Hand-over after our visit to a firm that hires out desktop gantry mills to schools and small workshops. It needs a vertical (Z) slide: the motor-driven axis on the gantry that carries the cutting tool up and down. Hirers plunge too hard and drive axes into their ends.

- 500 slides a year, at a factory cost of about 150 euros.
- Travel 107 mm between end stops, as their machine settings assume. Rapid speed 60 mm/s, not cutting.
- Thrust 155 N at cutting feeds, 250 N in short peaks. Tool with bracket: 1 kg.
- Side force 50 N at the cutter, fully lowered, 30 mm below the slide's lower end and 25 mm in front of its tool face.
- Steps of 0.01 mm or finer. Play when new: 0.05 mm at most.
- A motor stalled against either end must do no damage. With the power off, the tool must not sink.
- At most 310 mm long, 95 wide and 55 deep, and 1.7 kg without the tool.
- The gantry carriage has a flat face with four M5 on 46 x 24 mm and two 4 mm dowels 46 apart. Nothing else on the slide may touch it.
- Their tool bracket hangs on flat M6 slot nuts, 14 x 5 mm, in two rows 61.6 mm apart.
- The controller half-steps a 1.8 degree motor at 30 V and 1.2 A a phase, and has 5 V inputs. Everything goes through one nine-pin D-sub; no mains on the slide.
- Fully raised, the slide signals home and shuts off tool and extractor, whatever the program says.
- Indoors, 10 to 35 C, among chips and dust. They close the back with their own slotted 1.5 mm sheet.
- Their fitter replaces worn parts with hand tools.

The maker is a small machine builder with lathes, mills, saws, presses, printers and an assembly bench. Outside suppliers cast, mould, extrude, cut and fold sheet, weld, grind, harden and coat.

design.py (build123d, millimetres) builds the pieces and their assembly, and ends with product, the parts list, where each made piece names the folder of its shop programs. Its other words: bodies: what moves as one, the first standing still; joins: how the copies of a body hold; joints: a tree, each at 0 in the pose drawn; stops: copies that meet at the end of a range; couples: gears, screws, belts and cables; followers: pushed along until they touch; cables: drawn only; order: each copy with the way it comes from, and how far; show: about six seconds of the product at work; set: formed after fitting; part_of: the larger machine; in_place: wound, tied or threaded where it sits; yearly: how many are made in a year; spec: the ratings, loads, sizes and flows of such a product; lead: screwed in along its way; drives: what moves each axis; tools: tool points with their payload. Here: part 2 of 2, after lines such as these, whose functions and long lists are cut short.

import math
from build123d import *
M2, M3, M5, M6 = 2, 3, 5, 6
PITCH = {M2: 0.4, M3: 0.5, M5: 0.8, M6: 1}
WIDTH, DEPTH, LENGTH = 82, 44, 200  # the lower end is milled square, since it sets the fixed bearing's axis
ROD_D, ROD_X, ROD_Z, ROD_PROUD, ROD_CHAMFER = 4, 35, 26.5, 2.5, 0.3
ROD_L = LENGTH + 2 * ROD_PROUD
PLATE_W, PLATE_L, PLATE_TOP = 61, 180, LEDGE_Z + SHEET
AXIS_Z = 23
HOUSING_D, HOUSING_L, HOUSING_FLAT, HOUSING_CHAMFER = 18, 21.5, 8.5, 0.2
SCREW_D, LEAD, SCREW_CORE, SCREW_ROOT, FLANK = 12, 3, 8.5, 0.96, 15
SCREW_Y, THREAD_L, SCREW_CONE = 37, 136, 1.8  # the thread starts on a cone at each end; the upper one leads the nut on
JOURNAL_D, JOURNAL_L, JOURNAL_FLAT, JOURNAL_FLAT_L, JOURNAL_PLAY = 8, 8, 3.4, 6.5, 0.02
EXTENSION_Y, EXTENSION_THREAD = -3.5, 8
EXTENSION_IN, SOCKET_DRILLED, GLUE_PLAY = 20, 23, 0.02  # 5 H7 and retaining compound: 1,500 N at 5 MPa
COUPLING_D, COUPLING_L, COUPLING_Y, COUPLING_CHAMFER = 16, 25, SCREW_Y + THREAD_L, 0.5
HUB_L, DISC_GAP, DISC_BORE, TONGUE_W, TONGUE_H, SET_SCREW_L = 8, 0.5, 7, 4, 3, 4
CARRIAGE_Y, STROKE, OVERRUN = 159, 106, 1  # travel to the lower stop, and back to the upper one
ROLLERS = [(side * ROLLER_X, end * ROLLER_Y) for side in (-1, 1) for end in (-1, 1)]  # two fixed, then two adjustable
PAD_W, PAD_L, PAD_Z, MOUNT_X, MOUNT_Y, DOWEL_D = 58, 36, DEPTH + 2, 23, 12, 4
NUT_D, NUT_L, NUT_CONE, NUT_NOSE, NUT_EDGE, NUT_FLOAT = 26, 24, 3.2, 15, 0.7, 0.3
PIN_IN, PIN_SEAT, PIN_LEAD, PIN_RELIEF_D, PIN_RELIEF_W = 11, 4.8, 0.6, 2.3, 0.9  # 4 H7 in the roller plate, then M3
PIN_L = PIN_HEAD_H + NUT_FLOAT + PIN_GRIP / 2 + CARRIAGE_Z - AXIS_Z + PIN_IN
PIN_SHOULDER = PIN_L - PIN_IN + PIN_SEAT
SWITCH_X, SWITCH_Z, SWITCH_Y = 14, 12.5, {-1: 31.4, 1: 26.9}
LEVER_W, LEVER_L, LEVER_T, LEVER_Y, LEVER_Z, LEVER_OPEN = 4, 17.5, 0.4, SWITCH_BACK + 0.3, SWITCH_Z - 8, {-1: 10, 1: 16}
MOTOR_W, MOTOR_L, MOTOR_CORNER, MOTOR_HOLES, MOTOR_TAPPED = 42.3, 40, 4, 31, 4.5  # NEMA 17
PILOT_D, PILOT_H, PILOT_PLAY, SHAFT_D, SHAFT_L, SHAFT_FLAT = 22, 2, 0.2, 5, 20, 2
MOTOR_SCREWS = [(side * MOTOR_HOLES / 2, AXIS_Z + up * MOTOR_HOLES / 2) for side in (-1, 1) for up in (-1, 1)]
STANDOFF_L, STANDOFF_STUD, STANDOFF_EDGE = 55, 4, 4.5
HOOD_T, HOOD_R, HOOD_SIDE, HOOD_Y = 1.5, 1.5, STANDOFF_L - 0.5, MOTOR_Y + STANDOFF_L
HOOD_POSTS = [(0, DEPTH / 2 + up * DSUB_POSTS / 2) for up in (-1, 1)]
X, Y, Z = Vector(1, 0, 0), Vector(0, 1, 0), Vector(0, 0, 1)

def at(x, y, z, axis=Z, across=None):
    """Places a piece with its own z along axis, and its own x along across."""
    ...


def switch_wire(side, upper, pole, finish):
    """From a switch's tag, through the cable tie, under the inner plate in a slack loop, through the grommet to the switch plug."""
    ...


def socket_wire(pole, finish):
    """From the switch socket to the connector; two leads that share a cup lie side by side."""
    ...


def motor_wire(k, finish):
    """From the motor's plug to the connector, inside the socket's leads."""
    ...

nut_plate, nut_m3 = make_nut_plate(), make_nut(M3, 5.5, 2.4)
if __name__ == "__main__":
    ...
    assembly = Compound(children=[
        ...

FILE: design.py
        *[at(x, HOOD_Y, z, -Y, X) * nut_m3 for x, z in HOOD_POSTS],  # Post nut
    ])


def copies(name, *numbers):
    """Names of copies: all up to one number, or those from the first to the second."""
    first, last = (1, *numbers) if len(numbers) == 1 else numbers
    return [f"{name}-{k}" for k in range(first, last + 1)]


def thread(male, d, start, end):
    return {"male": male, "d": d, "pitch": PITCH[d], "from": list(start), "to": list(end)}


def put(names, way, travel):
    return {"put": [names] if isinstance(names, str) else names, "from": list(way), "travel": travel}


def switch_steps(name, side, k):
    parts = [f"{name}-1", f"{name} lid-1", f"{name} lever-1", *copies(f"{name} tag", 3)]
    return [put(parts, Z, 25), put(f"Nut plate-{k}", -side * X, 4), put(copies("Switch screw", 2 * k - 1, 2 * k), side * X, 12)]


THRUST, STALL = 155, 250  # N: 0.25 N m at feed speeds and 0.4 N m at a stall, on a 3 mm lead at 30 % efficiency
JAM = 440  # N: the most that a stall puts on a stop, with the nut freshly greased (52 %)
COUPLING = "Oldham coupling 16 x 25, bores 8 and 5, 1 N m"
COUPLING_PARTS = ["Coupling-1", "Coupling disc-1", "Coupling motor hub-1"]
MOTOR = f"stepper motor NEMA 17, 1.8 deg, 1.2 A, 0.4 N m, shaft {SHAFT_D} x {SHAFT_L} with a flat"  # the short shaft ends clear of the lead screw
ROLLER = "track roller bearing LFR50/5-4-2Z"
HOME_SWITCH = "subminiature microswitch with hinge lever, grey, gold contacts, 30 V 0.1 A"
TOOL_SWITCH = "subminiature microswitch with hinge lever, black, gold contacts, 30 V 0.1 A"

product = {
    "name": "Z slide of a desktop gantry mill",
    "yearly": 500,
    "part_of": "desktop gantry mill",
    "pieces": {
        "Column": {"folder": "column", "material": "aluminium 6063-T6", "finish": "anodised aluminium", "set": True},
        "Guide rod": {"folder": "guide_rod", "material": "hardened shaft steel", "finish": "chrome"},
        # these three are cut from the cold-forming grade S355MC
        "Inner plate": {"folder": "inner_plate", "material": "structural steel S355", "finish": "zinc steel"},
        "Switch carrier": {"folder": "switch_carrier", "material": "structural steel S355", "finish": "zinc steel"},
        "Nut plate": {"folder": "nut_plate", "material": "structural steel S355", "finish": "zinc steel"},
        "Bearing housing": {"folder": "bearing_housing", "material": "free-cutting steel 11SMnPb30", "finish": "steel"},
        "Bottom plate": {"folder": "bottom_plate", "material": "mild steel S235", "finish": "zinc steel"},
        "Lead screw": {"folder": "lead_screw", "material": "steel C45", "finish": "steel"},
        "Extension": {"folder": "extension", "material": "steel C45", "finish": "steel", "threads": [thread(True, M5, (0, 0, 0), (0, 0, EXTENSION_THREAD))]},
        "Spacer sleeve": {"folder": "spacer_sleeve", "material": "free-cutting steel 11SMnPb30", "finish": "steel"},
        "Bearing spacer": {"folder": "bearing_spacer", "material": "free-cutting steel 11SMnPb30", "finish": "steel"},
        "Drive nut": {"folder": "drive_nut", "material": "acetal (POM)", "finish": "black plastic"},
        "Nut pin": {"folder": "nut_pin", "material": "free-cutting steel 11SMnPb30", "finish": "steel",
                    "threads": [thread(True, M3, (0, 0, PIN_L), (0, 0, PIN_SHOULDER + PIN_RELIEF_W))]},
        "Roller plate": {"folder": "roller_plate", "material": "aluminium 6061-T6", "finish": "aluminium"},
        "Eccentric bush": {"folder": "eccentric_bush", "material": "free-cutting steel 11SMnPb30", "finish": "blackened steel"},
        "Motor plate": {"folder": "motor_plate", "material": "mild steel S235", "finish": "blackened steel"},
        "Motor hood": {"folder": "motor_hood", "material": "steel DC01", "finish": "#1f6fae paint"},
        "Plate screw": {"bought": "ISO7045 M3x4", "finish": "zinc steel"},
        "Carrier screw": {"bought": "ISO7045 M2x4"},
        "Switch screw": {"bought": "ISO10642 M2x10"},
        "Housing screw": {"bought": "ISO7380 M3x10", "finish": "zinc steel"},
        "Motor screw": {"bought": "ISO4762 M3x6"},
        "Hood screw": {"bought": "ISO7045 M3x6"},
        "Channel screw": {"bought": "ISO7380 M6x16", "finish": "zinc steel"},
        "Roller stud": {"bought": "ISO7380 M5x16"},
        "Post nut": {"bought": "ISO4032 M3"},
        "Set screw": {"bought": "ISO4026 M3x4"},
        "Adjusting nut": {"bought": "ISO4035 M5", "finish": "blackened steel"},
        "Lock nut": {"bought": "ISO4035 M5", "material": "brass", "finish": "brass"},
        "Bearing outer ring": {"bought": "BEARING 625", "finish": "blackened steel"},
        "Bearing inner ring": {"bought": "BEARING 625"},
        "Coupling": {"bought": COUPLING, "material": "aluminium", "finish": "aluminium", "grams": 3.5,
                     "threads": [thread(False, M3, (COUPLING_D / 2, 0, HUB_L / 2), (JOURNAL_D / 2, 0, HUB_L / 2))]},
        "Coupling disc": {"bought": COUPLING, "material": "acetal (POM)", "finish": "#d8d4cc plastic", "grams": 1.5},
        "Coupling motor hub": {"bought": COUPLING, "material": "aluminium", "finish": "aluminium", "grams": 4,
                               "threads": [thread(False, M3, (COUPLING_D / 2, 0, HUB_L / 2), (SHAFT_D / 2, 0, HUB_L / 2))]},
        "Roller": {"bought": ROLLER, "material": "bearing steel 100Cr6", "finish": "steel", "grams": 6},
        "Roller hub": {"bought": ROLLER, "material": "bearing steel 100Cr6", "finish": "steel", "grams": 3},
        "Roller washer": {"bought": "large washer ISO 7093 M5", "material": "steel", "finish": "zinc steel", "grams": 1.5},
        "Home switch": {"bought": HOME_SWITCH, "material": "PBT-GF30", "finish": "#55524e plastic", "grams": 1},
        "Home switch lid": {"bought": HOME_SWITCH, "material": "PBT-GF30", "finish": "#55524e plastic", "grams": 0.5},
        "Home switch tag": {"bought": HOME_SWITCH, "material": "brass", "finish": "tin", "grams": 0.05},
        "Home switch lever": {"bought": HOME_SWITCH, "material": "stainless steel 304", "finish": "steel", "grams": 0.3},
        "Tool switch": {"bought": TOOL_SWITCH, "material": "PBT-GF30", "finish": "black plastic", "grams": 1},
        "Tool switch lid": {"bought": TOOL_SWITCH, "material": "PBT-GF30", "finish": "#f0bc14 plastic", "grams": 0.5},
        "Tool switch tag": {"bought": TOOL_SWITCH, "material": "brass", "finish": "brass", "grams": 0.05},
        "Tool switch lever": {"bought": TOOL_SWITCH, "material": "stainless steel 304", "finish": "steel", "grams": 0.3},
        "Motor stator": {"bought": MOTOR, "material": "steel", "finish": "#5d6668 paint", "grams": 230,
                         "threads": [thread(False, M3, (z - AXIS_Z, x, 0), (z - AXIS_Z, x, MOTOR_TAPPED)) for x, z in MOTOR_SCREWS]},
        "Motor rotor": {"bought": MOTOR, "material": "steel", "finish": "steel", "grams": 55},
        "Motor plug": {"bought": "keyed plug JST PHR-6, 2 A", "material": "PA6", "finish": "white plastic", "grams": 0.3},
        "Grommet": {"bought": "slit oval rubber grommet for a slot 8.5 x 4.6", "material": "rubber", "finish": "black rubber", "grams": 0.2},
        "Cable tie": {"bought": "cable tie 2.5 mm", "material": "PA6", "finish": "black plastic", "grams": 0.1},
        "Socket tie": {"bought": "cable tie 2.5 mm, black", "material": "PA6", "finish": "black plastic", "grams": 0.1},
        "Standoff": {"bought": "hexagon standoff M3 x 55, male and female", "material": "steel", "finish": "zinc steel", "grams": 11,
                     "threads": [thread(True, M3, (0, 0, 0), (0, 0, -STANDOFF_STUD)), thread(False, M3, (0, 0, STANDOFF_L), (0, 0, STANDOFF_L - 8))]},
        "Jack post": {"bought": "D-sub jack post M3", "material": "brass", "finish": "nickel", "grams": 0.8, "threads": [thread(True, M3, (0, 0, 0), (0, 0, -5))]},
        "Switch plug": {"bought": "keyed crimp plug, 4 poles at 1.25 mm, 1 A", "material": "PA6", "finish": "white plastic", "grams": 0.1},
        "Switch socket": {"bought": "keyed in-line socket, 4 poles at 1.25 mm, 1 A", "material": "PA6", "finish": "white plastic", "grams": 0.3},
        "Connector": {"bought": "D-sub connector DE-9, solder cups, 5 A", "material": "steel", "finish": "nickel", "grams": 6},
    },
    "bodies": {
        "column": ["Column-1"],
        "carriage": ["Roller plate-1", "Drive nut-1", *copies("Nut pin", 2), *copies("Roller hub", 4), *copies("Roller washer", 4), *copies("Roller stud", 4),
                     *copies("Eccentric bush", 2)],
        "spindle": ["Lead screw-1", "Extension-1", "Spacer sleeve-1", "Bearing spacer-1", "Adjusting nut-1", "Lock nut-1", *copies("Bearing inner ring", 2),
                    *COUPLING_PARTS, *copies("Set screw", 2), "Motor rotor-1"],
        **{f"roller {k}": [f"Roller-{k}"] for k in range(1, 5)},
        "home lever": ["Home switch lever-1"],
        "tool lever": ["Tool switch lever-1"],
    },
    # Screws, set screws and nut pins are also set with threadlocker
    "joins": [
        *[[rod, "Column-1", "crimp"] for rod in copies("Guide rod", 2)],  # caulked
        ["Extension-1", "Lead screw-1", "glue"],
        ["Cable tie-1", "Switch carrier-1", "tie"],
        ["Socket tie-1", "Switch socket-1", "tie"],
        ["Socket tie-1", "Motor hood-1", "tie"],
        # friction locks that a hand pulls apart
        ["Motor plug-1", "Motor stator-1", "press"],
        ["Switch plug-1", "Switch socket-1", "press"],
    ],
    "joints": [
        # in the mill the carriage stands and the column moves
        {"name": "z", "type": "slide", "on": "column", "moves": "carriage", "at": [0, CARRIAGE_Y, ROD_Z], "axis": [0, -1, 0], "range": [-OVERRUN, STROKE]},
        {"name": "screw", "type": "hinge", "on": "column", "moves": "spindle", "at": [0, HOUSING_L / 2, AXIS_Z], "axis": [0, 1, 0]},
        *[{"name": f"roller {k}", "type": "hinge", "on": "carriage", "moves": f"roller {k}", "at": [x, CARRIAGE_Y + y, ROD_Z], "axis": [0, 0, 1]} for k, (x, y) in enumerate(ROLLERS, 1)],
        *[{"name": name, "type": "hinge", "on": "column", "moves": name, "at": [side * SWITCH_X, SWITCH_Y[side] + LEVER_Y, LEVER_Z], "axis": [1, 0, 0], "range": [0, LEVER_OPEN[side]]}
          for name, side in (("home lever", -1), ("tool lever", 1))],
    ],
    "stops": [
        {"joint": "z", "at": -OVERRUN, "between": ["Roller plate-1", "Motor screw-2"]},  # and the other upper screw's head
        {"joint": "z", "at": STROKE, "between": ["Roller plate-1", "Switch carrier-1"]},  # both strikers land
    ],
    "couples": [
        {"follows": "screw", "drive": "z", "ratio": 360 / LEAD, "between": ["Lead screw-1", "Drive nut-1"]},
        *[{"follows": f"roller {k}", "drive": "z", "between": [f"Roller-{k}", f"Guide rod-{1 if x < 0 else 2}"], "friction": True} for k, (x, y) in enumerate(ROLLERS, 1)],
    ],
    "followers": [  # each lever returns by its switch's own spring
        {"joint": "home lever", "between": ["Home switch lever-1", "Roller plate-1"], "toward": -1},
        {"joint": "tool lever", "between": ["Tool switch lever-1", "Roller plate-1"], "toward": -1},
    ],
    # At 1,200 rpm about 60 N are left; lifting column and tool and speeding them up at 0.5 m/s2 takes 30 N
    "drives": [{"joint": "z", "by": ["Motor stator-1", "Motor rotor-1"], "rated": THRUST, "peak": STALL, "speed": 60, "brake": False}],
    "tools": [{"on": "Roller plate-1", "at": [0, CARRIAGE_Y, PAD_Z], "payload_kg": 1}],  # in the mill the tool hangs in the T-slots, and the gantry holds this face
    # Both rails come fused from the controller in the mill's base, through the DE-9 connector; no mains reaches the slide.
    # The mill's stop button cuts the motor rail. The home switch ends the travel at the lower end, the controller's step count at the upper.
    # Motor rail, 30 V, 1.2 A a phase, from the Z stepper stage: pins 6 and 7 phase A, 8 and 9 phase B, on 0.2 mm2 leads to poles 1 and 3, 4 and 6 of the keyed plug.
    # Input rail, 5 V, 5 mA an input, by the switch plug, common and closed contacts: from pin 1 through the home switch to pin 2, the home input,
    # and from there through the tool switch to pin 5, which holds the relays of tool and extractor. Pins 3 and 4 are free.
    # With the column raised, whichever switch opens first drops those relays, whatever the program says.
    "cables": [
        *[switch_wire(side, upper, pole, "white plastic") for pole, (side, upper) in enumerate(((-1, True), (-1, False), (1, False), (1, True)))],
        *[socket_wire(pole, "white plastic") for pole in range(4)],
        *[motor_wire(k, f"{colour} plastic") for k, colour in enumerate(("black", "green", "red", "blue"))],
    ],
    "order": [
        {"put": ["Column-1"]},
        put(copies("Guide rod", 2), -Y, ROD_L),  # slid in loose, then caulked
        {"group": "switches", "steps": [
            {"put": ["Switch carrier-1"]},
            *switch_steps("Home switch", -1, 1),
            *switch_steps("Tool switch", 1, 2),
            {"put": ["Cable tie-1"], "in_place": "tied"}]},
        {"group": "inner plate", "steps": [
            {"put": ["Inner plate-1"]},
            put("@switches", -Z, 15),
            put(copies("Carrier screw", 4), -Z, 8)]},
        put("@inner plate", -Y, PLATE_L + 5),
        put(copies("Plate screw", 10), Z, 35),
        {"group": "roller plate", "steps": [
            {"put": ["Roller plate-1"]},
            put(copies("Eccentric bush", 2), Z, 10),
            put(copies("Roller washer", 4), -Z, 15),
            *[put([f"Roller-{k}", f"Roller hub-{k}"], -Z, 15) for k in range(1, 5)],
            put(copies("Roller stud", 4), -Z, 18)]},
        {"group": "screw and carriage", "steps": [
            {"put": ["Lead screw-1"]},
            put("Extension-1", -Y, EXTENSION_IN + 2),
            put("Spacer sleeve-1", -Y, SCREW_Y - EXTENSION_Y + 2),
            {**put("Drive nut-1", Y, NUT_L + JOURNAL_L + 3), "lead": LEAD, "at": [0, CARRIAGE_Y, AXIS_Z]},
            put("@roller plate", Z, 30),
            put(copies("Nut pin", 2), -Z, PIN_L + 2)]},
        put("@screw and carriage", Y, LENGTH + 10),  # then each bush is turned to take out the play, and its stud tightened through the key hole
        {"group": "fixed bearing", "steps": [
            {"put": ["Bearing housing-1"]},
            put(["Bearing outer ring-2", "Bearing inner ring-2"], Y, 8)]},
        put("@fixed bearing", -Y, 30),
        put("Bearing spacer-1", -Y, 22),
        put(["Bearing outer ring-1", "Bearing inner ring-1"], -Y, 14),
        put("Adjusting nut-1", -Y, 10),
        put("Lock nut-1", -Y, 10),
        put("Bottom plate-1", -Y, 10),
        put(copies("Channel screw", 3, 4), -Y, 20),
        put(copies("Housing screw", 2), -Y, 12),  # tightened with the nut run down to the switches, which lines the bearing up with the guide
        put(COUPLING_PARTS, Y, 30),
        put("Set screw-1", Z, 20),
        {"group": "motor head", "steps": [
            {"put": ["Motor plate-1"]},
            put("Grommet-1", Y, 6),  # after the switch plug has passed the slot
            put(["Motor stator-1", "Motor rotor-1"], Y, SHAFT_L + 2),
            put(copies("Motor screw", 4), -Y, 8)]},
        put("@motor head", Y, 25),
        put(copies("Channel screw", 2), Y, 20),
        put("Set screw-2", Z, 20),
        put(copies("Standoff", 3), Y, 8),
        {"group": "hood", "steps": [
            {"put": ["Motor hood-1"]},
            put("Connector-1", Y, 12),
            put(copies("Jack post", 2), Y, 8),
            put(copies("Post nut", 2), -Y, 5),
            put("Switch socket-1", -X, 15),
            {"put": ["Socket tie-1"], "in_place": "tied"}]},
        put("@hood", Y, STANDOFF_L + 5),
        put(copies("Hood screw", 3), Y, 8),
        {"put": ["Motor plug-1"], "path": [[6, 0, 0], [0, 0, -35]]},
        {"put": ["Switch plug-1"], "path": [[0, -5, 0], [0, 0, -20]]},
    ],
    "show": [
        {"move": {"z": 100}, "seconds": 2.5},
        {"move": {"z": STROKE - 0.5}, "seconds": 0.6, "steady": True},
        {"move": {"z": 50}, "seconds": 1.4},
        {"move": {"z": 62}, "seconds": 0.3},
        {"move": {"z": 0}, "seconds": 1.6},
    ],
    "spec": {
        "grams": 1450,
        "size": [WIDTH, None, PAD_Z],
        "volts": 30,
        "mates": [["Motor plate-1", "NEMA 17"]],
        "work": [{"drive": "screw", "by": "motor", "out": "z", "travel": STROKE + OVERRUN, "newtons": THRUST, "rated": 250}],  # rated: the motor's N mm
        "loads": [{"on": "Roller plate-1", "newtons": THRUST, "way": [0, -1, 0]},
                  *[{"on": "Bearing housing-1", "newtons": JAM, "way": [0, way, 0]} for way in (-1, 1)],
                  {"on": "Roller plate-1", "newtons": 50, "way": [1, 0, 0], "at": [0, -30, -25]}],  # a cutter's side force, at full plunge
    },
}
